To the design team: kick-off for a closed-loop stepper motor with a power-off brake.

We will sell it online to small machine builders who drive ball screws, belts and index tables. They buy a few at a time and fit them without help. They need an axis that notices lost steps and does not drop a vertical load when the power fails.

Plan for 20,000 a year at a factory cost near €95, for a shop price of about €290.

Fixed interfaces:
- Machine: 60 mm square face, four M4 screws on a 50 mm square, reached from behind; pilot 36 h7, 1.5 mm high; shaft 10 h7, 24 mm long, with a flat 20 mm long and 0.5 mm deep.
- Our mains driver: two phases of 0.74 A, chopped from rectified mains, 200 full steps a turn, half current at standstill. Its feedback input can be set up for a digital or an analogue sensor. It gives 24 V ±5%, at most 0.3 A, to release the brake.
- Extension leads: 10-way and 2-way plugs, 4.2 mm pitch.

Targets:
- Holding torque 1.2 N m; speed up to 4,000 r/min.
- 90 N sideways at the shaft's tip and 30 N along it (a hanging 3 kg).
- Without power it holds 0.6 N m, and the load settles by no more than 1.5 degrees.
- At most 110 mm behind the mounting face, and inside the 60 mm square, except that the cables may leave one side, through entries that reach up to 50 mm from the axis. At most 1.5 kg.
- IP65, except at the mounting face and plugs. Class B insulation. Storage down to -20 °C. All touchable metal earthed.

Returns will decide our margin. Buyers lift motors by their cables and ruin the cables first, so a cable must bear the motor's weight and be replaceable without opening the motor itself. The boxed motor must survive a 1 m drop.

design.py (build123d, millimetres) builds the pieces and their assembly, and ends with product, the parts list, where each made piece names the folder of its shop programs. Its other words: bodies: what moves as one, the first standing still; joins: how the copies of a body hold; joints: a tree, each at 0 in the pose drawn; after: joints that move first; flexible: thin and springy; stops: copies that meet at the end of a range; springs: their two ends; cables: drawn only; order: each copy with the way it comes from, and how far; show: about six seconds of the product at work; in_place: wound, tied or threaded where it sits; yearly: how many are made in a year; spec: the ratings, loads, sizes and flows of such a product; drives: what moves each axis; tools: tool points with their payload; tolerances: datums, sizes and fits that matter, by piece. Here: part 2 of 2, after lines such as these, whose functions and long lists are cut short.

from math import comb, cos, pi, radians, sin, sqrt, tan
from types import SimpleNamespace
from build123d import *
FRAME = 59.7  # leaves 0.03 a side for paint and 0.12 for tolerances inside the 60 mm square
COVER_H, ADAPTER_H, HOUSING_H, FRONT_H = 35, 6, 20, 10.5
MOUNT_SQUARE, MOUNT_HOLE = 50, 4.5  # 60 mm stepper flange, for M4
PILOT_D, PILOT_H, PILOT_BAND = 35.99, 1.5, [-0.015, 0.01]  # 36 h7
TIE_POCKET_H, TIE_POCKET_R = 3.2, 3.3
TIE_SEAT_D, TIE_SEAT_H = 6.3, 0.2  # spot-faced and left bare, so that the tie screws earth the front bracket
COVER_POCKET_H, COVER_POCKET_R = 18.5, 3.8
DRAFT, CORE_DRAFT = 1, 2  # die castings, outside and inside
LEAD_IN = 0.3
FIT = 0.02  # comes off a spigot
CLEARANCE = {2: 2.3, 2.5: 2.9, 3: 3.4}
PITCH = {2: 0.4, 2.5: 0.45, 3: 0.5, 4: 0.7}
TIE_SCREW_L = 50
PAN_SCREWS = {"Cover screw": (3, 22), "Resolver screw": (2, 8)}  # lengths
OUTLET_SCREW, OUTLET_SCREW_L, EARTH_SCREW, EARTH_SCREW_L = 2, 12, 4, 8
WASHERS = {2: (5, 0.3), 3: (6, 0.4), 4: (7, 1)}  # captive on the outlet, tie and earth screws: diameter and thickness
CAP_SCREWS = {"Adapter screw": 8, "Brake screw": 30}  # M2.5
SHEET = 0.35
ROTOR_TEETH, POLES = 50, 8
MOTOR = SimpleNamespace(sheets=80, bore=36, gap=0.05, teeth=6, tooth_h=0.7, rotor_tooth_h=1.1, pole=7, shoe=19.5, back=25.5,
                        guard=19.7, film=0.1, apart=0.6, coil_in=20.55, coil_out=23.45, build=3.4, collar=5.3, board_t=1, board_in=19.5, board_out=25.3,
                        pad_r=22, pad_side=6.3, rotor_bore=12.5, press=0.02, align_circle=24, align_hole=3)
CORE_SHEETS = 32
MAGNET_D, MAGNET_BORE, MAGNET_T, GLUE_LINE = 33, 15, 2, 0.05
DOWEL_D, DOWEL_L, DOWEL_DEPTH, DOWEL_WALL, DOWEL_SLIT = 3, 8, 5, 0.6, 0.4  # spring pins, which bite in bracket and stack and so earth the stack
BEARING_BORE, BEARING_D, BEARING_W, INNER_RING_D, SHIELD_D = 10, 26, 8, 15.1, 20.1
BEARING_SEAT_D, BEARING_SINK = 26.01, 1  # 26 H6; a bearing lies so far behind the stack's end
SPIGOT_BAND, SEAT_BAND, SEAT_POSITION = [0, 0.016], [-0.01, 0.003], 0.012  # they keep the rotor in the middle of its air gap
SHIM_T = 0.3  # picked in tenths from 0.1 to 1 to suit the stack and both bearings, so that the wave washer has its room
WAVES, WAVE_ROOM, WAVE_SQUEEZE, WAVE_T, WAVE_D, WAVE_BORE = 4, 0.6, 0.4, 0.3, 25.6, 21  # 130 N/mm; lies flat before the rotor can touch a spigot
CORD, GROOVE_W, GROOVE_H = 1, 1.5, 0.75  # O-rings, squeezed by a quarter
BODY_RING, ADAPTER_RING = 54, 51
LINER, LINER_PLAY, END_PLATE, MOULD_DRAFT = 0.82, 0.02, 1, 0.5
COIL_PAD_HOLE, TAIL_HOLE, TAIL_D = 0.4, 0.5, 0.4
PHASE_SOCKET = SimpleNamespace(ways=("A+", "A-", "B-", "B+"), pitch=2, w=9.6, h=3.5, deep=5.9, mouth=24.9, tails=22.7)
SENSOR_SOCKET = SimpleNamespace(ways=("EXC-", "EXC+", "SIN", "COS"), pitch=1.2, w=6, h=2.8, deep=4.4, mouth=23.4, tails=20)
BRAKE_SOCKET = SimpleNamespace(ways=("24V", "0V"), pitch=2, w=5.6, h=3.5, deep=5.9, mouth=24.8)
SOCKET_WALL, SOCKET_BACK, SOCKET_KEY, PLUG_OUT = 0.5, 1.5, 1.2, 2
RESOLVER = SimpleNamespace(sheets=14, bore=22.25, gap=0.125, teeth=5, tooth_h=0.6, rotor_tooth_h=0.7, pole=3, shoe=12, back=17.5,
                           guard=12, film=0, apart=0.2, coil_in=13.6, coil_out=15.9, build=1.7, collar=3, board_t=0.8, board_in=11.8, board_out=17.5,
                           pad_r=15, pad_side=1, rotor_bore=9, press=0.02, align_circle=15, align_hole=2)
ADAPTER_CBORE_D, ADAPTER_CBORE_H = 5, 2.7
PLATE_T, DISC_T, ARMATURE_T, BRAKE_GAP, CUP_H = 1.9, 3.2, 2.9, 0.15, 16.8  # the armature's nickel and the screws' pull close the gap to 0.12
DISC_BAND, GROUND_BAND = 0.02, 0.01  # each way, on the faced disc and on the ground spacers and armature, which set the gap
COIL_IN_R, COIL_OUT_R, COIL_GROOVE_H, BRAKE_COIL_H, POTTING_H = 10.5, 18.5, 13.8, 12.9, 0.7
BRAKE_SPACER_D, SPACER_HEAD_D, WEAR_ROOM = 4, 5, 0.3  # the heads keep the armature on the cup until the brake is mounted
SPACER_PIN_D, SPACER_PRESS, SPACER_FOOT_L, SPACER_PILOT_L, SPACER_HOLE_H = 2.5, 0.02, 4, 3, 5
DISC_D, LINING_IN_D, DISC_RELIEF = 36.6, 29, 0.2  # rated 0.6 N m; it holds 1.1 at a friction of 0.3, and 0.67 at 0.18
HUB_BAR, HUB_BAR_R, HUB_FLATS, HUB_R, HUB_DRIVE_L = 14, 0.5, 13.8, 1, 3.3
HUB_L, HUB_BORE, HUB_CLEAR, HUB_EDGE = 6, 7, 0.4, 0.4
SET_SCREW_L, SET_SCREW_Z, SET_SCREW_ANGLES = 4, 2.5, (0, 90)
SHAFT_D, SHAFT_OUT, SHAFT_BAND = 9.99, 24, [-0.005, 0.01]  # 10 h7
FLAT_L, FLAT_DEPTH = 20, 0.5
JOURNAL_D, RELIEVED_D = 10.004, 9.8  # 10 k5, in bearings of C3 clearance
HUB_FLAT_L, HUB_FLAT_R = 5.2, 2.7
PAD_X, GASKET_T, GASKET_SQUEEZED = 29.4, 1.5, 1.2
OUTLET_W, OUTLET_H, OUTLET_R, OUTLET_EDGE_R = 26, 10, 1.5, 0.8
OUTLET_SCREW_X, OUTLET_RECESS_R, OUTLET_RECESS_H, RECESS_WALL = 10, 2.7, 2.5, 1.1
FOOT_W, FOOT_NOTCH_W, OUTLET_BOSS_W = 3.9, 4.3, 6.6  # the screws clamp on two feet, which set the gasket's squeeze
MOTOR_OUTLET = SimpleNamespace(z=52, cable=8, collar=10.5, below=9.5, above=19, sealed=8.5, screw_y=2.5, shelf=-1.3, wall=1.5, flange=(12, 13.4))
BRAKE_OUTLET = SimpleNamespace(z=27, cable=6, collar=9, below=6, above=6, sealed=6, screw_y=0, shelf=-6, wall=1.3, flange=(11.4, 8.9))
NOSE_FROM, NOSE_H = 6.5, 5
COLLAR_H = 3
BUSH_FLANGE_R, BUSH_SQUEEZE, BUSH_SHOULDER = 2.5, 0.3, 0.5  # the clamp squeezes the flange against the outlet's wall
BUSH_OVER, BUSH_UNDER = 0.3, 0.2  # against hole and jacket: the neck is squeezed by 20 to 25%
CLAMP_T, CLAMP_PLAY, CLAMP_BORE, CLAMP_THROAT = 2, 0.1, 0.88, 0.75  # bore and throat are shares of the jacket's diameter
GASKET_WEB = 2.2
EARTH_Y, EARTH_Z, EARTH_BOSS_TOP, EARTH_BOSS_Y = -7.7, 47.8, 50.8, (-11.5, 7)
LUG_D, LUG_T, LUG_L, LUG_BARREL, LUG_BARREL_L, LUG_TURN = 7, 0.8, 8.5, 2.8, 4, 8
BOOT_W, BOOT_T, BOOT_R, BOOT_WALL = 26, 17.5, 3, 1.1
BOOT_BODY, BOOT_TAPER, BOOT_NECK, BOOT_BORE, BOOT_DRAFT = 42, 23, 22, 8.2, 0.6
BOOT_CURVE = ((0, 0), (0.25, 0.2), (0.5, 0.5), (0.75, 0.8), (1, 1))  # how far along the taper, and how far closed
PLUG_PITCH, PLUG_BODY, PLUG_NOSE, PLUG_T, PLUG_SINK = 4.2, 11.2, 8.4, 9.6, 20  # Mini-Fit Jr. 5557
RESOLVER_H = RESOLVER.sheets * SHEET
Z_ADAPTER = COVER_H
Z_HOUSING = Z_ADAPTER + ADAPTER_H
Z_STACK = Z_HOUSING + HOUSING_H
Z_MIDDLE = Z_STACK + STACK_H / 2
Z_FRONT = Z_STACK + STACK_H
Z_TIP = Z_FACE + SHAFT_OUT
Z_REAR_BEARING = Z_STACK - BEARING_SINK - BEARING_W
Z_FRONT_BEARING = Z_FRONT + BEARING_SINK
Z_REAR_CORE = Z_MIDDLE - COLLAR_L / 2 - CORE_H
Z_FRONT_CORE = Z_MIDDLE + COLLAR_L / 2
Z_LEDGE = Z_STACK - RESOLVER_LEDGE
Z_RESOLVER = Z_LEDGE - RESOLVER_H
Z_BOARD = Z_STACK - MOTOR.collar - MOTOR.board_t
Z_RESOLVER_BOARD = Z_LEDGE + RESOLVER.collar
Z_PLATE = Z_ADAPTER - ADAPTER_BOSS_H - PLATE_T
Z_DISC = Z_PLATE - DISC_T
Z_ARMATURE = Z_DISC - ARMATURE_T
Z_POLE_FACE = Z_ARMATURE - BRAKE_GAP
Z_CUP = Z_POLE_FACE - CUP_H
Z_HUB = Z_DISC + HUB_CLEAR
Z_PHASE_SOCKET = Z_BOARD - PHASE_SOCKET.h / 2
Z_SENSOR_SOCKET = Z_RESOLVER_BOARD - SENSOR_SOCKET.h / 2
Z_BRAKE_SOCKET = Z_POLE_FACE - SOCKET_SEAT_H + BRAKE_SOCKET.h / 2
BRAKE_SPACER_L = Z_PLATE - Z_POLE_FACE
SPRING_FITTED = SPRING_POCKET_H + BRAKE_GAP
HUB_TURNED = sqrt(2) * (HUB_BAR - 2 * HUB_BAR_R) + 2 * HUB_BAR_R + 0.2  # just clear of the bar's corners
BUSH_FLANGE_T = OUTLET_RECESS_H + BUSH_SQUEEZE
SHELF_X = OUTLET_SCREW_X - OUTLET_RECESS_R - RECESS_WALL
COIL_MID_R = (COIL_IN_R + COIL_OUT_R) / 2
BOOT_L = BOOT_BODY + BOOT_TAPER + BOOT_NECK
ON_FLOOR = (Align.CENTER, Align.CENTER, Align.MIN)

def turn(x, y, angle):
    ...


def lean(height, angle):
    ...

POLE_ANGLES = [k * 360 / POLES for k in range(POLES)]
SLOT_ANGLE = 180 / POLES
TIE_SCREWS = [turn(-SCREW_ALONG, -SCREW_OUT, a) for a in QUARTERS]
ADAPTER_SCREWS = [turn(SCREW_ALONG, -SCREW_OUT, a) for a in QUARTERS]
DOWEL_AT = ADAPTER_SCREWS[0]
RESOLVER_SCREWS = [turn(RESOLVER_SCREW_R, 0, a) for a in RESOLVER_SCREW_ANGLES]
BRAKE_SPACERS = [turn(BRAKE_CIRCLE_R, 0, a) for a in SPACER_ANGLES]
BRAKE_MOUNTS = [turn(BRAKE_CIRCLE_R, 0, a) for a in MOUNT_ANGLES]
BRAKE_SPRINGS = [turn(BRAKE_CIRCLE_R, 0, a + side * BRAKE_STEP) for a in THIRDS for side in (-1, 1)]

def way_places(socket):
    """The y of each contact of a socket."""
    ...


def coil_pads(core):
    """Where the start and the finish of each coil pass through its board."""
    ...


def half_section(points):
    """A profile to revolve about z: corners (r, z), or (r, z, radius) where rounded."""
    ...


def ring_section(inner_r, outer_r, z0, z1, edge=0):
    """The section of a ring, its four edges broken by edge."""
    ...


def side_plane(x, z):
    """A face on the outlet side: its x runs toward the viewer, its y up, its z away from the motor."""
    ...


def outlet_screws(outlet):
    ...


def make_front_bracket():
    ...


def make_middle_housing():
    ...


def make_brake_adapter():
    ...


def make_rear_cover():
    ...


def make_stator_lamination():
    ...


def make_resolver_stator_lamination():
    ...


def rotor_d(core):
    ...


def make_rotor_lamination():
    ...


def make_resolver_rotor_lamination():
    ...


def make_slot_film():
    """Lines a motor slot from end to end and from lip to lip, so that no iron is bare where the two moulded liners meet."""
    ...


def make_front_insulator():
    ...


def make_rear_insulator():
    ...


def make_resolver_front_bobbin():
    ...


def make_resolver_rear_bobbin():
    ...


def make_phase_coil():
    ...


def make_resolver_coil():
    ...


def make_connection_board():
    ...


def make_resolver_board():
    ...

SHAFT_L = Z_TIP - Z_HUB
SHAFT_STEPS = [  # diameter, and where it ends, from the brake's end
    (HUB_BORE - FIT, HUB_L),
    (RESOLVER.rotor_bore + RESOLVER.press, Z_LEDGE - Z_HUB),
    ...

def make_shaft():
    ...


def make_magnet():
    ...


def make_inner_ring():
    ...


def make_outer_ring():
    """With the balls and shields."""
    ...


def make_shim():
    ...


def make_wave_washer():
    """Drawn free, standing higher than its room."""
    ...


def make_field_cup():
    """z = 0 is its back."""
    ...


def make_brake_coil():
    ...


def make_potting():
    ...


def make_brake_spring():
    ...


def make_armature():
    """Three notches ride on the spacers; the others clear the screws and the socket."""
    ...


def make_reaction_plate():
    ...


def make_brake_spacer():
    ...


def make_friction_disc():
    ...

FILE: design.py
def make_brake_hub():
    """z = 0 is the end that the disc goes onto: a milled square with a lead-in all round."""
    with BuildPart() as hub:
        with BuildSketch():
            RectangleRounded(HUB_FLATS, HUB_FLATS, HUB_R)
        extrude(amount=HUB_DRIVE_L)
        chamfer(hub.edges().group_by(Axis.Z)[0], LEAD_IN)
        with BuildSketch(Plane.XY.offset(HUB_DRIVE_L)):
            RectangleRounded(HUB_BAR, HUB_BAR, HUB_BAR_R)
        extrude(amount=HUB_L - HUB_DRIVE_L)
        revolve(ring_section(HUB_BORE / 2, HUB_TURNED / 2, 0, HUB_L, HUB_EDGE), Axis.Z, mode=Mode.INTERSECT)
        with Locations(*[Rot(0, 0, a) * Pos(0, 0, SET_SCREW_Z) * Rot(0, 90, 0) for a in SET_SCREW_ANGLES]):
            Cylinder(3 / 2, HUB_BAR, align=ON_FLOOR, mode=Mode.SUBTRACT)
    return hub.part


# ---- Outlets: the origin is the cable's axis on the gasket, z points away from the motor
def outlet_outline(outlet, top, inset=0):
    with BuildSketch() as outline:
        with Locations((0, (top - outlet.below) / 2)):
            RectangleRounded(OUTLET_W - 2 * inset, top + outlet.below - 2 * inset, max(OUTLET_R - inset, 0.5))
    return outline.sketch


def nose_plane(depth=0):
    """The motor outlet's sloping face, or a plane so far under it."""
    return Plane(origin=(0, NOSE_FROM, OUTLET_H), x_dir=(1, 0, 0), z_dir=(0, OUTLET_H - NOSE_H, MOTOR_OUTLET.above - NOSE_FROM)).offset(-depth)


def screw_slots(outlet, width, z=0):
    """A round end about each screw, running out to the outlet's side."""
    with BuildSketch(Plane.XY.offset(z)) as slots:
        with Locations(*[(x * (1 + OUTLET_R / OUTLET_SCREW_X), y) for x, y in outlet_screws(outlet)]):
            SlotCenterToCenter(2 * OUTLET_R, width)
    return slots.sketch


def shelf_level(outlet):
    return OUTLET_H - OUTLET_RECESS_H - outlet.wall


def outlet_room(outlet):
    # the hollow side: a sealed room for the leads and, in the longer outlet, a pocket under the nose
    inside, nose = outlet_outline(outlet, outlet.sealed, outlet.wall), outlet.above - outlet.sealed - outlet.wall
    bosses = screw_slots(outlet, OUTLET_BOSS_W)
    with BuildPart() as room:
        with BuildSketch():
            add(inside)
            add(bosses, mode=Mode.SUBTRACT)
            if nose > 0:
                with Locations((0, outlet.sealed + nose / 2)):
                    RectangleRounded(OUTLET_W - 2 * outlet.wall, nose, 0.5)
        extrude(amount=OUTLET_H - outlet.wall, taper=MOULD_DRAFT)
        # a shelf under each screw's recess; its edge runs on as a rail for the clamp
        with BuildSketch(Plane.XY.offset(shelf_level(outlet))):
            with Locations((0, outlet.sealed)):
                Rectangle(OUTLET_W, outlet.sealed - outlet.shelf, align=(Align.CENTER, Align.MAX))
                Rectangle(2 * (SHELF_X + RECESS_WALL), outlet.sealed + outlet.below, align=(Align.CENTER, Align.MAX))
            Rectangle(2 * SHELF_X, OUTLET_W, mode=Mode.SUBTRACT)
        extrude(amount=OUTLET_RECESS_H, mode=Mode.SUBTRACT)
        if nose > 0:
            split(bisect_by=nose_plane(outlet.wall), keep=Keep.BOTTOM)
    return room.part


def outlet_block(outlet):
    outline, room, feet = outlet_outline(outlet, outlet.above), outlet_room(outlet), screw_slots(outlet, FOOT_W)
    with BuildPart() as block:
        extrude(outline, amount=OUTLET_H, taper=DRAFT)
        with BuildSketch():
            add(feet)
            add(outline, mode=Mode.INTERSECT)
        extrude(amount=-GASKET_SQUEEZED, taper=DRAFT)
        if outlet is MOTOR_OUTLET:
            split(bisect_by=nose_plane(), keep=Keep.BOTTOM)
        fillet([e for e in block.edges() if e.bounding_box().min.Z > NOSE_H - 1], OUTLET_EDGE_R)
        # recesses for the screw heads, open to the sides
        extrude(screw_slots(outlet, 2 * OUTLET_RECESS_R, OUTLET_H - OUTLET_RECESS_H), amount=OUTLET_RECESS_H, taper=-DRAFT, mode=Mode.SUBTRACT)
        add(room, mode=Mode.SUBTRACT)
        with Locations((0, 0, OUTLET_H)):
            Hole(outlet.collar / 2 - BUSH_SHOULDER, outlet.wall)
        with BuildSketch(Plane.XY.offset(OUTLET_H - OUTLET_RECESS_H)), Locations(*outlet_screws(outlet)):
            Circle(CLEARANCE[OUTLET_SCREW] / 2)
        extrude(amount=-OUTLET_H, taper=-MOULD_DRAFT, mode=Mode.SUBTRACT)
    return block.part


def make_motor_outlet():
    return outlet_block(MOTOR_OUTLET)


def make_brake_outlet():
    return outlet_block(BRAKE_OUTLET)


def gasket(outlet):
    # notched for the outlet's feet, and clear of the earth lug
    outline, window = outlet_outline(outlet, outlet.sealed), outlet_outline(outlet, outlet.sealed, GASKET_WEB)
    notches, lands = screw_slots(outlet, FOOT_NOTCH_W), screw_slots(outlet, FOOT_NOTCH_W + 2 * GASKET_WEB)
    with BuildSketch() as opening:
        add(window)
        add(lands, mode=Mode.SUBTRACT)
        if outlet is MOTOR_OUTLET:
            with Locations((-EARTH_Y, EARTH_Z - outlet.z)):
                Circle(LUG_D / 2 + 0.05)
    with BuildPart() as piece:
        with BuildSketch():
            add(outline)
            add([opening.sketch, notches], mode=Mode.SUBTRACT)
        extrude(amount=GASKET_T)
    return piece.part


def make_motor_gasket():
    return gasket(MOTOR_OUTLET)


def make_brake_gasket():
    return gasket(BRAKE_OUTLET)


def bush(outlet):
    """Seals the cable in its outlet. Its flange, above z = 0, is drawn free, and is shut in between the clamp and the outlet's wall."""
    with BuildPart() as piece:
        with BuildSketch():
            RectangleRounded(*outlet.flange, BUSH_FLANGE_R)
        extrude(amount=BUSH_FLANGE_T)
        with Locations((0, 0, BUSH_FLANGE_T)):
            Cylinder((outlet.collar + BUSH_OVER) / 2 - BUSH_SHOULDER, outlet.wall, align=ON_FLOOR)
        with Locations((0, 0, BUSH_FLANGE_T + outlet.wall)):
            Cylinder(outlet.collar / 2, COLLAR_H, align=ON_FLOOR)
        chamfer(piece.edges().group_by(Axis.Z)[-1], LEAD_IN)
        Hole((outlet.cable - BUSH_UNDER) / 2)
    return piece.part


def make_motor_bush():
    return bush(MOTOR_OUTLET)


def make_brake_bush():
    return bush(BRAKE_OUTLET)


def cable_clamp(outlet):
    # a horseshoe that is pushed sideways over the jacket and bites into it; both jaws are then welded onto the outlet's rails
    inside, bosses = outlet_outline(outlet, outlet.sealed, outlet.wall + 2 * CLAMP_PLAY), screw_slots(outlet, OUTLET_BOSS_W + 2 * CLAMP_PLAY)
    throat, mouth, top = CLAMP_THROAT * outlet.cable / 2, outlet.cable / 2 + 0.2, outlet.sealed - outlet.wall
    neck = sqrt((CLAMP_BORE * outlet.cable / 2) ** 2 - throat ** 2) + 0.5
    with BuildPart() as clamp:
        with BuildSketch():
            Rectangle(2 * (SHELF_X + RECESS_WALL), OUTLET_W)
            add(inside, mode=Mode.INTERSECT)
            add(bosses, mode=Mode.SUBTRACT)
            Circle(CLAMP_BORE * outlet.cable / 2, mode=Mode.SUBTRACT)
            Polygon((throat, 0), (throat, neck), (mouth, top), (-mouth, top), (-throat, neck), (-throat, 0), align=None, mode=Mode.SUBTRACT)
        extrude(amount=CLAMP_T)
    return clamp.part


def make_motor_cable_clamp():
    return cable_clamp(MOTOR_OUTLET)


def make_brake_cable_clamp():
    return cable_clamp(BRAKE_OUTLET)


def boot_body(wall=0):
    """A rectangular sleeve that runs out into a round neck; z = 0 is the mouth."""
    slim, neck = lean(BOOT_BODY, BOOT_DRAFT), BOOT_BORE + 2 * BOOT_WALL
    throat = neck + 2 * lean(BOOT_NECK, BOOT_DRAFT)
    shoulder, waist = (BOOT_W - 2 * slim, BOOT_T - 2 * slim, BOOT_R + 1), (throat, throat, throat / 2 - 0.05)
    taper = [(BOOT_BODY + along * BOOT_TAPER, *(a + (b - a) * closed for a, b in zip(shoulder, waist))) for along, closed in BOOT_CURVE]
    with BuildPart() as body:
        for sections in ([(0, BOOT_W, BOOT_T, BOOT_R), taper[0]], taper, [taper[-1], (BOOT_L, neck, neck, neck / 2 - 0.05)]):
            for z, w, t, r in sections:
                with BuildSketch(Plane.XY.offset(z)):
                    RectangleRounded(w - 2 * wall, t - 2 * wall, r - wall)
            loft()
    return body.part


def make_boot():
    outside, inside = boot_body(), boot_body(BOOT_WALL)
    with BuildPart() as boot:
        add(outside)
        add(inside, mode=Mode.SUBTRACT)
    return boot.part


# ---- Other bought parts
def plug(columns):
    """Two rows of sockets and a latch; z = 0 is the mating end."""
    with BuildPart() as housing:
        with Locations((0, 0, PLUG_NOSE)):
            Box(columns * PLUG_PITCH + 1.2, PLUG_T, PLUG_BODY, align=ON_FLOOR)
        with GridLocations(PLUG_PITCH, PLUG_PITCH, columns, 2):
            Box(3.6, 3.6, PLUG_NOSE, align=ON_FLOOR)
            Box(2, 2, PLUG_NOSE - 1, align=ON_FLOOR, mode=Mode.SUBTRACT)
        with BuildSketch(Plane.YZ), Locations((PLUG_T / 2, PLUG_NOSE)):
            Polygon((0, 3), (1.2, 3), (1.2, -3), (0.2, -3), (1.2, -5), (2.2, -5), (2.2, 10), (1.2, 10), (1.2, 5), (0, 5), align=None)
        extrude(amount=1.7, both=True)
    return housing.part


def plug_section(socket):
    """With the rib that keys it."""
    with BuildSketch() as section:
        Rectangle(socket.w - 2 * SOCKET_WALL, socket.h - 2 * SOCKET_WALL)
        with Locations((0, SOCKET_WALL / 2 - socket.h / 2)):
            Rectangle(SOCKET_KEY, SOCKET_WALL)
    return section.sketch


def inner_socket(socket, board_t=0):
    """z = 0 is its mouth; its tails stand up through a board."""
    section = plug_section(socket)
    with BuildPart() as piece:
        Box(socket.w, socket.h, socket.deep, align=(Align.CENTER, Align.CENTER, Align.MAX))
        extrude(section, amount=SOCKET_BACK - socket.deep, mode=Mode.SUBTRACT)
        if board_t:
            with BuildSketch(Plane.XZ.offset(-socket.h / 2)), Locations(*[(y, socket.tails - socket.mouth) for y in way_places(socket).values()]):
                Circle(TAIL_D / 2)
            extrude(amount=-board_t)
    return piece.part


def inner_plug(socket):
    """z = 0 lies at its socket's mouth."""
    section = plug_section(socket)
    with BuildPart() as piece:
        extrude(Pos(0, 0, PLUG_OUT) * section, amount=SOCKET_BACK - socket.deep - PLUG_OUT)
        chamfer(piece.edges().group_by(Axis.Z)[0].group_by(Axis.Y)[-1], LEAD_IN)
    return piece.part


def make_earth_lug():
    """Its teeth bite into the bare flat of the housing."""
    with BuildPart() as lug:
        Cylinder(LUG_D / 2, LUG_T, align=ON_FLOOR)
        Box(LUG_L, 2, LUG_T, align=(Align.MAX, Align.CENTER, Align.MIN))
        with BuildSketch(Plane.YZ.offset(-LUG_L)), Locations((0, LUG_BARREL / 2 + 0.05)):
            Circle(LUG_BARREL / 2)
        extrude(amount=LUG_BARREL_L)
        Hole(EARTH_SCREW / 2 + 0.15)
        with PolarLocations(EARTH_SCREW / 2, 8):
            Box(1.4, 0.6, LUG_T, align=ON_FLOOR, mode=Mode.SUBTRACT)
    return lug.part


def o_ring(bore):
    with BuildPart() as seal:
        Torus((bore + CORD) / 2, CORD / 2)
    return seal.part


def shank(d, length):
    return [(0, -length), (d / 2 - 0.12 * d, -length), (d / 2, 0.12 * d - length), (d / 2, 0)]


def pan_screw(d, length):
    """With a cross recess."""
    head, high = {2: (4, 1.6), 3: (5.6, 2.4), 4: (7, 2.6)}[d]
    with BuildPart() as screw:
        revolve(half_section([*shank(d, length), (head / 2, 0), (head / 2, high, 0.55 * high), (0, high)]), Axis.Z)
        with BuildSketch(Plane.XY.offset(high)):
            Rectangle(d, 0.22 * d)
            Rectangle(0.22 * d, d)
        extrude(amount=-0.55 * high, mode=Mode.SUBTRACT)
    return screw.part


def sems_screw(d, length):
    """A pan screw with a captive washer, whose underside is z = 0."""
    plain, (washer_d, washer_t) = pan_screw(d, length), WASHERS[d]
    with BuildPart() as screw:
        Cylinder(washer_d / 2, washer_t, align=ON_FLOOR)
        with Locations((0, 0, washer_t)):
            add(plain)
    return screw.part


def cap_screw(length):
    """ISO 4762 M2.5."""
    with BuildPart() as screw:
        revolve(half_section([*shank(2.5, length), (2.25, 0), (2.25, 2.25), (2.05, 2.5), (0, 2.5)]), Axis.Z)
        with BuildSketch(Plane.XY.offset(2.5)):
            RegularPolygon(1, 6, major_radius=False)
        extrude(amount=-1.4, mode=Mode.SUBTRACT)
    return screw.part


def make_set_screw():
    """ISO 4026 M3."""
    with BuildPart() as screw:
        revolve(half_section([*shank(3, SET_SCREW_L), (0, 0)]), Axis.Z)
        with BuildSketch():
            RegularPolygon(0.75, 6, major_radius=False)
        extrude(amount=-1.2, mode=Mode.SUBTRACT)
    return screw.part


def make_dowel():
    """ISO 8752, drawn as fitted."""
    with BuildPart() as pin:
        Cylinder(DOWEL_D / 2, DOWEL_L, align=ON_FLOOR)
        chamfer(pin.edges().filter_by(GeomType.CIRCLE), LEAD_IN)
        Hole(DOWEL_D / 2 - DOWEL_WALL)
        Box(DOWEL_D, DOWEL_SLIT, DOWEL_L, align=(Align.MIN, Align.CENTER, Align.MIN), mode=Mode.SUBTRACT)
    return pin.part


# ---- Places
def up(z, angle=0):
    return Pos(0, 0, z) * Rot(0, 0, angle)


def from_behind(points, z):
    """Screws that go in from the cover's side."""
    return [Pos(x, y, z) * Rot(180, 0, 0) for x, y in points]


def pegs_up(z, sheets, angle=0):
    return [up(z + k * SHEET, angle) for k in range(sheets)]


def pegs_down(z, sheets):
    return [up(z + (k + 1) * SHEET) * Rot(180, 0, 0) for k in range(sheets)]


def lying(x, y, heading, tilt, roll):
    pose = Rot(0, 0, heading) * Rot(0, tilt, 0) * Rot(0, 0, roll)
    corner = (BOOT_W / 2 - BOOT_R) * abs(cos(radians(roll))) + (BOOT_T / 2 - BOOT_R) * abs(sin(radians(roll))) + BOOT_R
    return Pos(x, y, corner * sin(radians(tilt))) * pose


MOTOR_BOOT, BRAKE_BOOT = lying(-155.5, -60, 64, 75, 62), lying(-192, -10, 43, 88, 52)
MOTOR_SEAT, BRAKE_SEAT = (Location(side_plane(PAD_X + GASKET_SQUEEZED, outlet.z)) for outlet in (MOTOR_OUTLET, BRAKE_OUTLET))
EARTH_SEAT = Location(side_plane(PAD_X, EARTH_Z)) * Pos(-EARTH_Y, 0) * Rot(0, 0, LUG_TURN)
PHASE_MOUTH = Location(side_plane(PHASE_SOCKET.mouth, Z_PHASE_SOCKET))
SENSOR_MOUTH = Location(side_plane(SENSOR_SOCKET.mouth, Z_SENSOR_SOCKET))
BRAKE_MOUTH = Location(side_plane(BRAKE_SOCKET.mouth, Z_BRAKE_SOCKET)) * Rot(0, 0, 180)


def outlet_screw_places(seat, outlet):
    return [seat * Pos(x, y, OUTLET_H - OUTLET_RECESS_H) for x, y in outlet_screws(outlet)]


if __name__ == "__main__":
    stator_sheet, rotor_lamination = make_stator_lamination(), make_rotor_lamination()
    sensor_sheet, sensor_rotor_sheet = make_resolver_stator_lamination(), make_resolver_rotor_lamination()
    phase_coil, resolver_coil, slot_film, boot = make_phase_coil(), make_resolver_coil(), make_slot_film(), make_boot()
    inner_ring, outer_ring, dowel = make_inner_ring(), make_outer_ring(), make_dowel()
    spring, brake_spacer, set_screw, body_ring = make_brake_spring(), make_brake_spacer(), make_set_screw(), o_ring(BODY_RING)
    tie_screw = sems_screw(3, TIE_SCREW_L)
    cover_screw, resolver_screw = (pan_screw(*size) for size in PAN_SCREWS.values())
    outlet_screw, earth_screw = sems_screw(OUTLET_SCREW, OUTLET_SCREW_L), sems_screw(EARTH_SCREW, EARTH_SCREW_L)
    adapter_screw, brake_screw = (cap_screw(length) for length in CAP_SCREWS.values())
    flipped, in_groove = Rot(180, 0, 0), GROOVE_H / 2
    assembly = Compound(children=[
        up(Z_FRONT) * make_front_bracket(),  # Front bracket-1
        up(Z_STACK) * make_middle_housing(),  # Middle housing-1
        up(Z_ADAPTER) * make_brake_adapter(),  # Brake adapter-1
        up(0) * make_rear_cover(),  # Rear cover-1
        *[place * stator_sheet for place in pegs_up(Z_STACK, MOTOR.sheets)],  # Stator lamination
        *[up(Z_STACK, a + SLOT_ANGLE) * slot_film for a in POLE_ANGLES],  # Slot film
        up(Z_FRONT) * make_front_insulator(),  # Front insulator-1
        up(Z_STACK) * flipped * make_rear_insulator(),  # Rear insulator-1
        *[up(Z_MIDDLE, a) * phase_coil for a in POLE_ANGLES],  # Phase coil
        up(Z_BOARD) * make_connection_board(),  # Connection board-1
        PHASE_MOUTH * inner_socket(PHASE_SOCKET, MOTOR.board_t),  # Phase socket-1
        *[Pos(*DOWEL_AT, z) * dowel for z in (Z_FRONT + DOWEL_DEPTH - DOWEL_L, Z_STACK - DOWEL_DEPTH)],  # Dowel
        *[up(z) * body_ring for z in (Z_FRONT + in_groove, Z_STACK - in_groove, COVER_H - in_groove)],  # Body seal
        up(Z_HOUSING - in_groove) * o_ring(ADAPTER_RING),  # Adapter seal-1
        *[place * tie_screw for place in from_behind(TIE_SCREWS, Z_HOUSING + TIE_POCKET_H + TIE_SEAT_H)],  # Tie screw
        up(Z_HUB) * make_shaft(),  # Shaft-1
        *[place * rotor_lamination for place in pegs_down(Z_REAR_CORE, CORE_SHEETS) + pegs_up(Z_FRONT_CORE, CORE_SHEETS, 180 / ROTOR_TEETH)],  # Rotor lamination
        up(Z_MIDDLE - MAGNET_T / 2) * make_magnet(),  # Magnet-1
        *[up(z) * inner_ring for z in (Z_REAR_BEARING, Z_FRONT_BEARING)],  # Bearing inner ring
        *[up(z) * outer_ring for z in (Z_REAR_BEARING, Z_FRONT_BEARING)],  # Bearing outer ring
        up(Z_FRONT_BEARING + BEARING_W) * make_shim(),  # Shim-1
        up(Z_FRONT_BEARING + BEARING_W + SHIM_T - WAVE_SQUEEZE / 2) * make_wave_washer(),  # Wave washer-1
        *[place * sensor_sheet for place in pegs_down(Z_RESOLVER, RESOLVER.sheets)],  # Resolver stator lamination
        *[place * sensor_rotor_sheet for place in pegs_down(Z_RESOLVER, RESOLVER.sheets)],  # Resolver rotor lamination
        up(Z_LEDGE) * make_resolver_front_bobbin(),  # Resolver front bobbin-1
        up(Z_RESOLVER) * flipped * make_resolver_rear_bobbin(),  # Resolver rear bobbin-1
        *[up(Z_RESOLVER + RESOLVER_H / 2, a) * resolver_coil for a in POLE_ANGLES],  # Resolver coil
        up(Z_RESOLVER_BOARD) * make_resolver_board(),  # Resolver board-1
        SENSOR_MOUTH * inner_socket(SENSOR_SOCKET, RESOLVER.board_t),  # Resolver socket-1
        *[place * resolver_screw for place in from_behind(RESOLVER_SCREWS, Z_RESOLVER)],  # Resolver screw
        *[place * adapter_screw for place in from_behind(ADAPTER_SCREWS, Z_ADAPTER + ADAPTER_CBORE_H)],  # Adapter screw
        up(Z_HUB) * make_brake_hub(),  # Brake hub-1
        *[up(Z_HUB + SET_SCREW_Z, a) * Pos(HUB_FLAT_R + SET_SCREW_L, 0) * Rot(0, 90, 0) * set_screw for a in SET_SCREW_ANGLES],  # Set screw
        up(Z_CUP) * make_field_cup(),  # Field cup-1
        up(Z_POLE_FACE - COIL_GROOVE_H) * make_brake_coil(),  # Brake coil-1
        up(Z_POLE_FACE - COIL_GROOVE_H + BRAKE_COIL_H) * make_potting(),  # Potting-1
        BRAKE_MOUTH * inner_socket(BRAKE_SOCKET),  # Brake socket-1
        *[Pos(x, y, Z_ARMATURE - SPRING_FITTED) * spring for x, y in BRAKE_SPRINGS],  # Brake spring
        up(Z_ARMATURE) * make_armature(),  # Armature-1
        up(Z_DISC) * make_friction_disc(),  # Friction disc-1
        up(Z_PLATE) * make_reaction_plate(),  # Reaction plate-1
        *[Pos(x, y, Z_POLE_FACE) * brake_spacer for x, y in BRAKE_SPACERS],  # Brake spacer
        *[place * brake_screw for place in from_behind(BRAKE_MOUNTS, Z_CUP)],  # Brake screw
        *[place * cover_screw for place in from_behind(TIE_SCREWS, COVER_POCKET_H)],  # Cover screw
        PHASE_MOUTH * inner_plug(PHASE_SOCKET),  # Phase plug-1
        SENSOR_MOUTH * inner_plug(SENSOR_SOCKET),  # Resolver plug-1
        BRAKE_MOUTH * inner_plug(BRAKE_SOCKET),  # Brake coil plug-1
        EARTH_SEAT * make_earth_lug(),  # Earth lug-1
        EARTH_SEAT * up(LUG_T) * earth_screw,  # Earth screw-1
        MOTOR_SEAT * up(-(GASKET_T + GASKET_SQUEEZED) / 2) * make_motor_gasket(),  # Motor gasket-1
        BRAKE_SEAT * up(-(GASKET_T + GASKET_SQUEEZED) / 2) * make_brake_gasket(),  # Brake gasket-1
        MOTOR_SEAT * make_motor_outlet(),  # Motor outlet-1
        BRAKE_SEAT * make_brake_outlet(),  # Brake outlet-1
        MOTOR_SEAT * up(shelf_level(MOTOR_OUTLET) - BUSH_SQUEEZE) * make_motor_bush(),  # Motor bush-1
        BRAKE_SEAT * up(shelf_level(BRAKE_OUTLET) - BUSH_SQUEEZE) * make_brake_bush(),  # Brake bush-1
        MOTOR_SEAT * up(shelf_level(MOTOR_OUTLET) - CLAMP_T) * make_motor_cable_clamp(),  # Motor cable clamp-1
        BRAKE_SEAT * up(shelf_level(BRAKE_OUTLET) - CLAMP_T) * make_brake_cable_clamp(),  # Brake cable clamp-1
        *[place * outlet_screw for place in outlet_screw_places(MOTOR_SEAT, MOTOR_OUTLET) + outlet_screw_places(BRAKE_SEAT, BRAKE_OUTLET)],  # Outlet screw
        *[place * boot for place in (MOTOR_BOOT, BRAKE_BOOT)],  # Boot
        MOTOR_BOOT * up(PLUG_SINK) * plug(5),  # Motor plug-1
        BRAKE_BOOT * up(PLUG_SINK) * plug(1),  # Brake plug-1
    ])


# ---- Wiring
def run(d, finish, stations):
    """A cable on the frame through stations of (point, direction)."""
    return {"d": d, "finish": finish,
            "through": [["frame", [round(c, 2) for c in point], [round(c, 3) for c in Vector(way).normalized()]] for point, way in stations]}


def jacket_end(outlet):
    return -(PAD_X + GASKET_SQUEEZED + shelf_level(outlet) - CLAMP_T - 0.2)


def outer_cable(outlet, knot, boot_place):
    mouth = (-(PAD_X + GASKET_SQUEEZED + OUTLET_H + COLLAR_H), 0, outlet.z)
    neck, end = (tuple((boot_place * up(z)).position) for z in (BOOT_L, PLUG_SINK + PLUG_NOSE + PLUG_BODY))
    inward, line = Vector(end) - Vector(neck), [mouth, *knot, neck]
    loop = [(here, Vector(after) - Vector(before)) for before, here, after in zip(line, line[1:], line[2:])]
    return run(outlet.cable, "#2c2c2e plastic", [((jacket_end(outlet), 0, outlet.z), (-1, 0, 0)), (mouth, (-1, 0, 0)), *loop, (neck, inward), (end, inward)])


def loose_core(d, colour, guides, reach=0, heading=0, sweep=0):
    """Slack in an outlet's room: a Bezier run that bows out sideways by reach, in a direction which sweeps about heading."""
    def at(t):
        n = len(guides) - 1
        line = sum((Vector(p) * comb(n, k) * t ** k * (1 - t) ** (n - k) for k, p in enumerate(guides)), Vector())
        return line + Vector(0, *turn(reach * sin(pi * t) ** 2, 0, heading + sweep * (t - 0.5)))

    return run(d, f"{colour} plastic", [(at(k / 20), at(k / 20 + 0.001) - at(k / 20 - 0.001)) for k in range(21)])


def cores(outlet, socket, z, d, row, turns):
    """From a row in the jacket, so far above its axis, to a plug."""
    x0, z0, x1 = jacket_end(outlet), outlet.z + row, -socket.mouth - PLUG_OUT
    return [loose_core(d, colour, [(x0, 0.6 * y, z0), (x0 + lead, 0.6 * y, z0), (x1 - lead, y, z), (x1, y, z)], *bow)
            for y, (colour, lead, *bow) in zip(way_places(socket).values(), turns)]


def earth_core():
    x, (y, z) = jacket_end(MOTOR_OUTLET), EARTH_IN_JACKET
    to_lug = [(EARTH_SEAT * Pos(-LUG_L - ahead, 0, LUG_BARREL / 2 + 0.05)).position for ahead in (7.5, 0)]
    return loose_core(1.4, "green", [(x, y, z), (x + 6, y, z), *EARTH_TURN, *to_lug])


def coil_ends(core, d, z_stack, way):
    """Both ends of each coil, to their pads; way is 1 if the board lies above."""
    return [run(d, "copper", [((x, y, z_stack + way * depth), (0, 0, way)) for depth in (END_PLATE + core.build * 0.7, core.collar + core.board_t)])
            for pair in coil_pads(core) for x, y in pair]


def brake_coil_ends():
    """In the potting, from the coil's top to the socket's back."""
    z = Z_POLE_FACE - COIL_GROOVE_H + BRAKE_COIL_H + 0.1
    return [run(0.2, "copper", [((x, y, z), (-1, 0, 0)) for x in (1 - COIL_OUT_R, BRAKE_SOCKET.deep - BRAKE_SOCKET.mouth)]) for y in way_places(BRAKE_SOCKET).values()]


MOTOR_KNOT = [(-62, 0.5, 45), (-78, 9, 31.5), (-97.5, 19, 24.5), (-119, 20.5, 24.5), (-135, 8.5, 32.5), (-136, -11, 40.5), (-122, -27, 41.5), (-101.5, -29, 34),
              (-85, -18, 23.5), (-66.5, -7, 16.5), (-55, 10.5, 11), (-55, 32, 13), (-69.5, 46.5, 19.5), (-89, 46, 29), (-106.5, 33, 34.5)]
BRAKE_KNOT = [(-66.5, 6, 25.5), (-85.5, 20.5, 22), (-107.5, 29, 24.5), (-126.5, 22, 36), (-131.5, 2, 46), (-126.5, -20.5, 49.5), (-108.5, -35.5, 48),
              (-87.5, -37.5, 38), (-70.5, -29, 23.5), (-60, -12.5, 10), (-57.5, 10, 3.5), (-63, 33.5, 3.5), (-72, 56, 4.5), (-88.5, 69.5, 12.5), (-110.5, 65.5, 17)]
# Colour, lead, reach, heading and sweep of each core. They are 23 to 25 long, and the earth 31
PHASE_TURNS = [("black", 11, 6.5, 155, 230), ("red", 12, 6.5, 310, 200), ("yellow", 13.5, 6.5, 340, 200), ("blue", 10, 7, 340, -200)]
SENSOR_TURNS = [("grey", 10, 5, 10, -260), ("orange", 6, 5.5, 95, 330), ("white", 6, 7, 70, -180), ("brown", 6, 6.5, 55, 260)]
BRAKE_TURNS = [("red", 12, 6.5, 155, 190), ("black", 12, 6.5, 25, -190)]
EARTH_IN_JACKET, EARTH_TURN = (-2, 50), [(-26, -5.5, 59), (-36, -0.5, 64.5), (-37.5, 11.5, 58.5)]


# ---- Product
def copies(piece, count, first=1):
    return [f"{piece}-{k}" for k in range(first, first + count)]


def made(name, material, finish, **more):
    return {name: {"folder": name.lower().replace(" ", "_"), "material": material, "finish": finish, **more}}

def bought_screw(d, length, washer, finish):
    return {"bought": f"JIS B 1188 pan head screw M{d} x {length} with captive {washer}", "material": "bolt steel 23MnB4", "finish": finish,
            "threads": [{"male": True, "d": d, "pitch": PITCH[d], "from": [0, 0, 0], "to": [0, 0, WASHERS[d][1] - length]}]}


def connector(socket_name, plug_name, socket, rating):
    kind = f"{len(socket.ways)}-way, {socket.pitch} mm pitch, {rating}"
    return {socket_name: {"bought": f"keyed side-entry socket, {kind}", "finish": "#e8e4d4 plastic", "grams": 0.3},
            plug_name: {"bought": f"keyed crimp plug with contacts, {kind}", "finish": "#e8e4d4 plastic", "grams": 0.2}}


def limits(d, z, size, **more):
    """The band of a round face, at height z of its piece."""
    return {"at": [0, 0, z], "d": d, "size": size, **more}


def bracket_limits(way, *more):
    """Spigot and bearing seat are turned in one chucking; way is 1 if the stator lies above."""
    spigot, z = MOTOR.bore - FIT, way * SHEET
    return {"datums": [[0, FRAME / 2 - 1, 0], [spigot / 2, 0, z]],
            "features": [limits(spigot, z, SPIGOT_BAND), limits(BEARING_SEAT_D, -way * BEARING_W / 2, SEAT_BAND, position=SEAT_POSITION), *more]}


def thickness_limits(r, thickness, band):
    """From the face at z = 0 to the one above it, both met at radius r."""
    return {"datums": [[r, 0, 0]], "features": [{"at": [r, 0, thickness], "place": band}]}


def sheet_to_sheet(stacks, how):
    return [[a, b, how] for stack in stacks for a, b in zip(stack, stack[1:])]


def put(names, way, travel, **more):
    return {"put": [names] if isinstance(names, str) else names, "from": way, "travel": travel, **more}


def stacked(stack):
    return [{"put": [stack[0]]}, *[put(sheet, FRONT, 5) for sheet in stack[1:]]]


def wound(front, rear, coils):
    return [put(front, FRONT, 20), put(rear, REAR, 20), {"put": coils, "in_place": "wound"}]


def cable_end(name):
    """The cable is threaded through outlet and bush, takes its clamp, and is drawn home."""
    return [{"put": [f"{name} outlet-1"]}, put(f"{name} bush-1", [1, 0, 0], 20), put(f"{name} cable clamp-1", [1, 0, 0], 15)]


FRONT, REAR, SIDE = [0, 0, 1], [0, 0, -1], [-1, 0, 0]
STATOR, PHASE_COILS, SLOT_FILMS = copies("Stator lamination", MOTOR.sheets), copies("Phase coil", POLES), copies("Slot film", POLES)
REAR_CORE, FRONT_CORE = copies("Rotor lamination", CORE_SHEETS), copies("Rotor lamination", CORE_SHEETS, CORE_SHEETS + 1)
SENSOR_STATOR, SENSOR_COILS = copies("Resolver stator lamination", RESOLVER.sheets), copies("Resolver coil", POLES)
SENSOR_ROTOR = copies("Resolver rotor lamination", RESOLVER.sheets)
SPRINGS, SPACERS = copies("Brake spring", len(BRAKE_SPRINGS)), copies("Brake spacer", len(BRAKE_SPACERS))
CASTING, SILICON_STEEL, NYLON = "aluminium A380", "electrical steel M270-35A", "PA6-GF30"
PRESS_SEATS = (RESOLVER.rotor_bore + RESOLVER.press, JOURNAL_D, MOTOR.rotor_bore + MOTOR.press)
BEARING = {"bought": f"ball bearing 6000 ZZ C3, {BEARING_BORE} x {BEARING_D} x {BEARING_W}", "material": "bearing steel 100Cr6", "finish": "steel"}

product = {
    "name": "Closed-loop stepper motor, 60 mm, with resolver and power-off brake",
    "yearly": 20000,
    "pieces": {
        **made("Front bracket", CASTING, "#7f837c paint"),
        **made("Middle housing", CASTING, "#7f837c paint"),
        **made("Brake adapter", CASTING, "#989b96 paint"),
        **made("Rear cover", CASTING, "#3c3d40 paint"),
        **made("Stator lamination", SILICON_STEEL, "#222326 paint"),
        **made("Front insulator", NYLON, "#eee9dc plastic"),
        **made("Rear insulator", NYLON, "#eee9dc plastic", set=True),
        **made("Connection board", "FR4", "green plastic"),
        **made("Shaft", "stainless steel 303", "stainless steel"),
        **made("Rotor lamination", SILICON_STEEL, "steel"),
        **made("Resolver stator lamination", SILICON_STEEL, "steel"),
        **made("Resolver rotor lamination", SILICON_STEEL, "steel"),
        **made("Resolver front bobbin", NYLON, "#eee9dc plastic", set=True),
        **made("Resolver rear bobbin", NYLON, "#eee9dc plastic"),
        **made("Resolver board", "FR4", "green plastic"),
        **made("Brake hub", "free-cutting steel 11SMnPb30", "blackened steel"),
        **made("Field cup", "mild steel S235", "zinc steel"),
        **made("Brake spring", "spring steel", "steel"),
        **made("Armature", "steel DC01", "nickel"),
        **made("Friction disc", "bakelite", "#5a4632 plastic"),  # resin-bonded friction lining
        **made("Reaction plate", "steel DC01", "nickel"),
        **made("Brake spacer", "stainless steel 303", "stainless steel"),
        **made("Motor gasket", "rubber NBR", "black rubber"),
        **made("Brake gasket", "rubber NBR", "black rubber"),
        **made("Motor outlet", "PBT-GF30 V0", "#303033 plastic"),
        **made("Brake outlet", "PBT-GF30 V0", "#303033 plastic"),
        **made("Motor cable clamp", "PBT-GF30 V0", "#303033 plastic"),
        **made("Brake cable clamp", "PBT-GF30 V0", "#303033 plastic"),
        **made("Motor bush", "rubber NBR", "black rubber"),
        **made("Brake bush", "rubber NBR", "black rubber"),
        **made("Boot", "TPE", "#19191b plastic"),
        # only film and wire are bought: the maker creases the slot linings and winds these three kinds of coil
        "Slot film": {"bought": f"polyester slot insulation film {MOTOR.film} mm, class B, 8 kV", "material": "PET", "finish": "white plastic", "flexible": True},
        "Phase coil": {"bought": "enamelled copper wire 0.25 mm, class B: coil of 100 turns, 2.98 ohm, 0.74 A", "material": "copper", "finish": "copper", "grams": 4},
        "Resolver coil": {"bought": "enamelled copper wire 0.05 mm: coil of 600 turns, 148 ohm", "material": "copper", "finish": "copper", "grams": 0.3},
        "Brake coil": {"bought": "self-bonding copper wire 0.2 mm: taped coil of 1900 turns, 96 ohm, 24 V 6 W", "material": "copper", "finish": "copper", "grams": 48},
        "Potting": {"bought": "epoxy potting resin, class B", "material": "resin", "finish": "black plastic", "grams": 0.8},
        "Magnet": {"bought": f"neodymium ring magnet {MAGNET_D} x {MAGNET_BORE} x {MAGNET_T}, N35SH, magnetised along its axis", "finish": "nickel", "grams": 10.2},
        "Bearing inner ring": {**BEARING, "grams": 5.5},
        "Bearing outer ring": {**BEARING, "grams": 13.5},
        "Wave washer": {"bought": f"wave spring washer {WAVE_BORE} x {WAVE_D} x {WAVE_T} for a 26 mm bearing, {WAVES} waves, 50 N",
                        "material": "spring steel", "finish": "blackened steel", "flexible": True},
        "Shim": {"bought": f"bearing shim {WAVE_BORE} x {WAVE_D + 0.2:.1f} x {SHIM_T}", "material": "spring steel", "finish": "steel"},
        "Body seal": {"bought": f"ORING {BODY_RING}x{CORD}", "material": "rubber NBR"},
        "Adapter seal": {"bought": f"ORING {ADAPTER_RING}x{CORD}", "material": "rubber NBR"},
        "Dowel": {"bought": f"ISO 8752 slotted spring pin {DOWEL_D} x {DOWEL_L}", "material": "spring steel", "finish": "steel"},
        # the tie and earth screws go in bare and lock by their washers, the others carry a patch of thread lock; "brass" is yellow zinc
        "Tie screw": bought_screw(3, TIE_SCREW_L, "toothed washer, yellow zinc", "brass"),
        "Outlet screw": bought_screw(OUTLET_SCREW, OUTLET_SCREW_L, "washer", "nickel"),
        "Earth screw": bought_screw(EARTH_SCREW, EARTH_SCREW_L, "spring washer", "nickel"),
        **{name: {"bought": f"ISO7045 M{d}x{length}"} for name, (d, length) in PAN_SCREWS.items()},
        **{name: {"bought": f"ISO4762 M2.5x{length}"} for name, length in CAP_SCREWS.items()},
        "Set screw": {"bought": f"ISO4026 M3x{SET_SCREW_L}"},
        "Earth lug": {"bought": f"toothed crimp ring terminal M{EARTH_SCREW}, 0.75 mm2", "material": "phosphor bronze", "finish": "tin"},
        **connector("Phase socket", "Phase plug", PHASE_SOCKET, "250 V AC 2 A"),
        **connector("Resolver socket", "Resolver plug", SENSOR_SOCKET, "50 V 1 A"),
        **connector("Brake socket", "Brake coil plug", BRAKE_SOCKET, "250 V AC 2 A"),
        "Motor plug": {"bought": "Molex Mini-Fit Jr. 5557-10R plug with contacts, 10-way, 600 V 7 A", "material": "PA6", "finish": "#e8e4d4 plastic", "grams": 3.5},
        "Brake plug": {"bought": "Molex Mini-Fit Jr. 5557-02R plug with contacts, 2-way, 600 V 9 A", "material": "PA6", "finish": "#e8e4d4 plastic", "grams": 0.9},
    },
    # the faces that set the motor's and the brake's air gaps, the shaft's press seats, and the standard faces
    "tolerances": {
        "Front bracket": bracket_limits(-1, limits(PILOT_D, FRONT_H + PILOT_H / 2, PILOT_BAND)),
        "Middle housing": bracket_limits(1),
        "Stator lamination": {"features": [limits(MOTOR.bore, SHEET / 2, "H5")]},
        "Rotor lamination": {"features": [limits(rotor_d(MOTOR), SHEET / 2, "js5")]},
        "Shaft": {"features": [*[limits(d, end - 1, "js5") for d, end in SHAFT_STEPS if d in PRESS_SEATS], limits(SHAFT_D, SHAFT_L - FLAT_L - 1, SHAFT_BAND)]},
        "Brake spacer": thickness_limits((SPACER_PIN_D + BRAKE_SPACER_D) / 4, BRAKE_SPACER_L, GROUND_BAND),
        "Armature": thickness_limits(COIL_MID_R, ARMATURE_T, GROUND_BAND),
        "Friction disc": thickness_limits((LINING_IN_D + DISC_D) / 4, DISC_T, DISC_BAND),
    },
    "bodies": {
        "frame": ["Front bracket-1"],
        # the friction disc floats along its square hub, with 0.3 degrees of play each way
        "rotor": ["Shaft-1", *REAR_CORE, *FRONT_CORE, "Magnet-1", *copies("Bearing inner ring", 2), *SENSOR_ROTOR,
                  "Brake hub-1", *copies("Set screw", 2), "Friction disc-1"],
        "armature": ["Armature-1"],
    },
    "joins": [
        # in all five stacks the die presses each sheet's pegs into the pits of the next, bare metal on bare metal
        *sheet_to_sheet([REAR_CORE, FRONT_CORE, SENSOR_ROTOR], "press"),
        *[[sheet, "Shaft-1", "press"] for sheet in REAR_CORE + FRONT_CORE + SENSOR_ROTOR + copies("Bearing inner ring", 2)],
        ["Magnet-1", REAR_CORE[-1], "glue"], ["Magnet-1", FRONT_CORE[0], "glue"],
        # the two interlocked stators are then impregnated: the varnish seals their seams, and bonds sheets, films, insulators and coils
        *sheet_to_sheet([STATOR, SENSOR_STATOR], "glue"),
        *[[winding, "Front insulator-1", "glue"] for winding in PHASE_COILS],
        *[[winding, "Resolver front bobbin-1", "glue"] for winding in SENSOR_COILS],
        *[[film, "Front insulator-1", "glue"] for film in SLOT_FILMS],
        ["Front insulator-1", STATOR[-1], "glue"], ["Rear insulator-1", STATOR[0], "glue"],
        ["Resolver front bobbin-1", SENSOR_STATOR[-1], "glue"], ["Resolver rear bobbin-1", SENSOR_STATOR[0], "glue"],
        ["Rear insulator-1", "Connection board-1", "stake"], ["Resolver front bobbin-1", "Resolver board-1", "stake"],
        ["Phase socket-1", "Connection board-1", "solder"], ["Resolver socket-1", "Resolver board-1", "solder"],
        ["Dowel-1", "Front bracket-1", "press"], ["Dowel-2", "Middle housing-1", "press"],
        ["Brake coil-1", "Potting-1", "glue"], ["Potting-1", "Field cup-1", "glue"], ["Brake socket-1", "Field cup-1", "glue"],
        *[[spacer, "Field cup-1", "press"] for spacer in SPACERS],
        # each plug is held by the grip of its contacts
        ["Phase plug-1", "Phase socket-1", "press"], ["Resolver plug-1", "Resolver socket-1", "press"], ["Brake coil plug-1", "Brake socket-1", "press"],
        ["Motor bush-1", "Motor outlet-1", "press"], ["Brake bush-1", "Brake outlet-1", "press"],
        # ultrasonic welds; the energy directors on the rails are drawn melted down
        ["Motor cable clamp-1", "Motor outlet-1", "weld"], ["Brake cable clamp-1", "Brake outlet-1", "weld"],
    ],
    "joints": [
        {"name": "brake", "type": "slide", "on": "frame", "moves": "armature", "at": [0, 0, Z_ARMATURE], "axis": REAR, "range": [0, BRAKE_GAP]},
        {"name": "shaft", "type": "hinge", "on": "frame", "moves": "rotor", "at": [0, 0, Z_MIDDLE], "axis": FRONT, "after": {"brake": BRAKE_GAP}},
    ],
    "stops": [{"joint": "brake", "at": 0, "between": ["Armature-1", "Friction disc-1"]},
              {"joint": "brake", "at": BRAKE_GAP, "between": ["Armature-1", "Field cup-1"]}],
    "springs": [{"copy": name, "from": ["frame", [x, y, Z_ARMATURE - SPRING_FITTED]], "to": ["armature", [x, y, Z_ARMATURE]]}
                for name, (x, y) in zip(SPRINGS, BRAKE_SPRINGS)],
    # The brake is rated 0.6 N m, the motor's torque at standstill current: that is the most that may hang on the shaft without power
    "drives": [{"joint": "shaft", "by": [STATOR[MOTOR.sheets // 4], REAR_CORE[CORE_SHEETS // 2]], "rated": 1.2, "peak": 1.2, "speed": 4000 * 6, "brake": True}],
    "tools": [{"on": "Shaft-1", "at": [0, 0, Z_TIP], "payload_kg": 3}],
    # Supply, all from the separate driver, which also holds the fuse and the overload cut-out:
    #   phases A and B: 0.74 A each (8.84 V across 11.9 ohm), chopped from rectified mains; motor plug, motor cable, phase plug and socket,
    #     connection board, and four coils in series each, wound left and right in turn; the board is varnished with the winding
    #   resolver: 5 V AC excitation, under 0.07 A, with sine and cosine taps; motor cable, resolver plug and socket, resolver board;
    #     its coils are wound alike, and the board reverses every second one, so that the poles are north and south in turn
    #   earth: a 0.75 mm2 core of the motor cable, the last to come taut, to its own lug and M4 screw on the middle housing;
    #     the spring pins and the interlocks carry it through the stack, and the tie screws to the front bracket
    #   brake: 24 V DC, 0.25 A, from the driver's brake output; brake plug, brake cable, brake coil plug and socket, coil
    #   stop or power failure: the driver must cut the 24 V first, and hold the phase current until the springs have closed the brake
    # The resolver cores' shield is not drawn
    "cables": [
        outer_cable(MOTOR_OUTLET, MOTOR_KNOT, MOTOR_BOOT), outer_cable(BRAKE_OUTLET, BRAKE_KNOT, BRAKE_BOOT),
        *cores(MOTOR_OUTLET, PHASE_SOCKET, Z_PHASE_SOCKET, 0.9, 1.2, PHASE_TURNS),
        *cores(MOTOR_OUTLET, SENSOR_SOCKET, Z_SENSOR_SOCKET, 0.6, -1, SENSOR_TURNS),
        *cores(BRAKE_OUTLET, BRAKE_SOCKET, Z_BRAKE_SOCKET, 0.9, -0.5, BRAKE_TURNS),
        earth_core(),
        *coil_ends(MOTOR, 0.25, Z_STACK, -1), *coil_ends(RESOLVER, 0.1, Z_LEDGE, 1), *brake_coil_ends(),
    ],
    # The stacks leave their dies whole, and the rotor is magnetised once the tie screws are tight
    "order": [
        {"group": "connection board", "steps": [{"put": ["Connection board-1"]}, put("Phase socket-1", REAR, 5)]},
        {"group": "stator", "steps": [*stacked(STATOR), put(SLOT_FILMS, FRONT, 30), *wound("Front insulator-1", "Rear insulator-1", PHASE_COILS),
                                      put("@connection board", REAR, 10)]},
        {"group": "rear core", "steps": stacked(REAR_CORE)},
        {"group": "front core", "steps": stacked(FRONT_CORE)},
        {"group": "resolver rotor", "steps": stacked(SENSOR_ROTOR)},
        {"group": "rotor", "steps": [
            {"put": ["Shaft-1"]}, put("@rear core", REAR, 50), put("Magnet-1", FRONT, 55), put("@front core", FRONT, 50),
            put(["Bearing inner ring-1", "Bearing outer ring-1"], REAR, 40), put(["Bearing inner ring-2", "Bearing outer ring-2"], FRONT, 40),
            put("@resolver rotor", REAR, 20)]},
        {"group": "rear end", "steps": [{"put": ["Middle housing-1"]}, put("Dowel-2", FRONT, 10), put("Body seal-2", FRONT, 10)]},
        {"group": "resolver board", "steps": [{"put": ["Resolver board-1"]}, put("Resolver socket-1", REAR, 5)]},
        {"group": "resolver", "steps": [*stacked(SENSOR_STATOR), *wound("Resolver front bobbin-1", "Resolver rear bobbin-1", SENSOR_COILS),
                                        put("@resolver board", FRONT, 10)]},
        {"group": "adapter", "steps": [{"put": ["Brake adapter-1"]}, put("Adapter seal-1", FRONT, 10)]},
        {"group": "brake", "steps": [
            {"put": ["Field cup-1"]}, put("Brake coil-1", FRONT, 20), put("Brake socket-1", FRONT, 10), {"put": ["Potting-1"], "in_place": "poured"},
            put(SPRINGS, FRONT, 20), put("Armature-1", FRONT, 15), put(SPACERS, FRONT, 15)]},
        {"group": "cover", "steps": [{"put": ["Rear cover-1"]}, put("Body seal-3", FRONT, 10)]},
        {"group": "motor outlet", "steps": cable_end("Motor")},
        {"group": "brake outlet", "steps": cable_end("Brake")},
        {"put": ["Front bracket-1"]}, put("Dowel-1", REAR, 10), put("Body seal-1", REAR, 10), put("Wave washer-1", REAR, 15), put("Shim-1", REAR, 15),
        put("@stator", REAR, 15), put("@rotor", REAR, 75), put("@rear end", REAR, 40), put(copies("Tie screw", 4), REAR, 55),
        put("@resolver", REAR, 25), put(copies("Resolver screw", 2), REAR, 15),
        put("Brake hub-1", REAR, 10), put("Set screw-1", [1, 0, 0], 8), put("Set screw-2", [0, 1, 0], 8),
        put("@adapter", REAR, 20), put(copies("Adapter screw", 4), REAR, 15),
        # the disc goes onto its hub loose and in view, before the springs bear on it; the brake's screws are tightened in turn to 0.5 N m
        put("Reaction plate-1", REAR, 10), put("Friction disc-1", REAR, 10), put("@brake", REAR, 15), put(copies("Brake screw", 3), REAR, 35),
        put("@cover", REAR, 35), put(copies("Cover screw", 4), REAR, 45),
        # each outlet hangs aside on the slack of its cores while its plugs and the earth lug are fitted
        put(["Motor gasket-1", "Brake gasket-1"], SIDE, 10), put(["Phase plug-1", "Resolver plug-1", "Brake coil plug-1"], SIDE, 12),
        put("Earth lug-1", SIDE, 10), put("Earth screw-1", SIDE, 10),
        put("@motor outlet", SIDE, 10), put("@brake outlet", SIDE, 10), put(copies("Outlet screw", 4), SIDE, 20),
        *[put(name, list(-Plane(place).z_dir), 35)
          for name, place in (("Boot-1", MOTOR_BOOT), ("Boot-2", BRAKE_BOOT), ("Motor plug-1", MOTOR_BOOT), ("Brake plug-1", BRAKE_BOOT))],
    ],
    "show": [{"move": {"brake": BRAKE_GAP}, "seconds": 0.4}, *[{"move": {"shaft": a}, "seconds": 0.6} for a in (90, 180, 270, 360)],
             {"move": {"shaft": -720}, "seconds": 2.8}, {"move": {"brake": 0}, "seconds": 0.4}],
    # The volts are the driver's mains, and IP65 leaves out the shaft's side and the plugs
    "spec": {"grams": 1200, "size": [None, None, Z_TIP], "ip": 65, "volts": 230,
             "mates": [["Front bracket-1", f"holes {MOUNT_SQUARE}"]],
             "loads": [{"on": "Shaft-1", "newtons": 90, "way": [1, 0, 0], "at": [0, 0, Z_TIP]}, {"joint": "shaft", "newton_metres": 1.2}]},
}
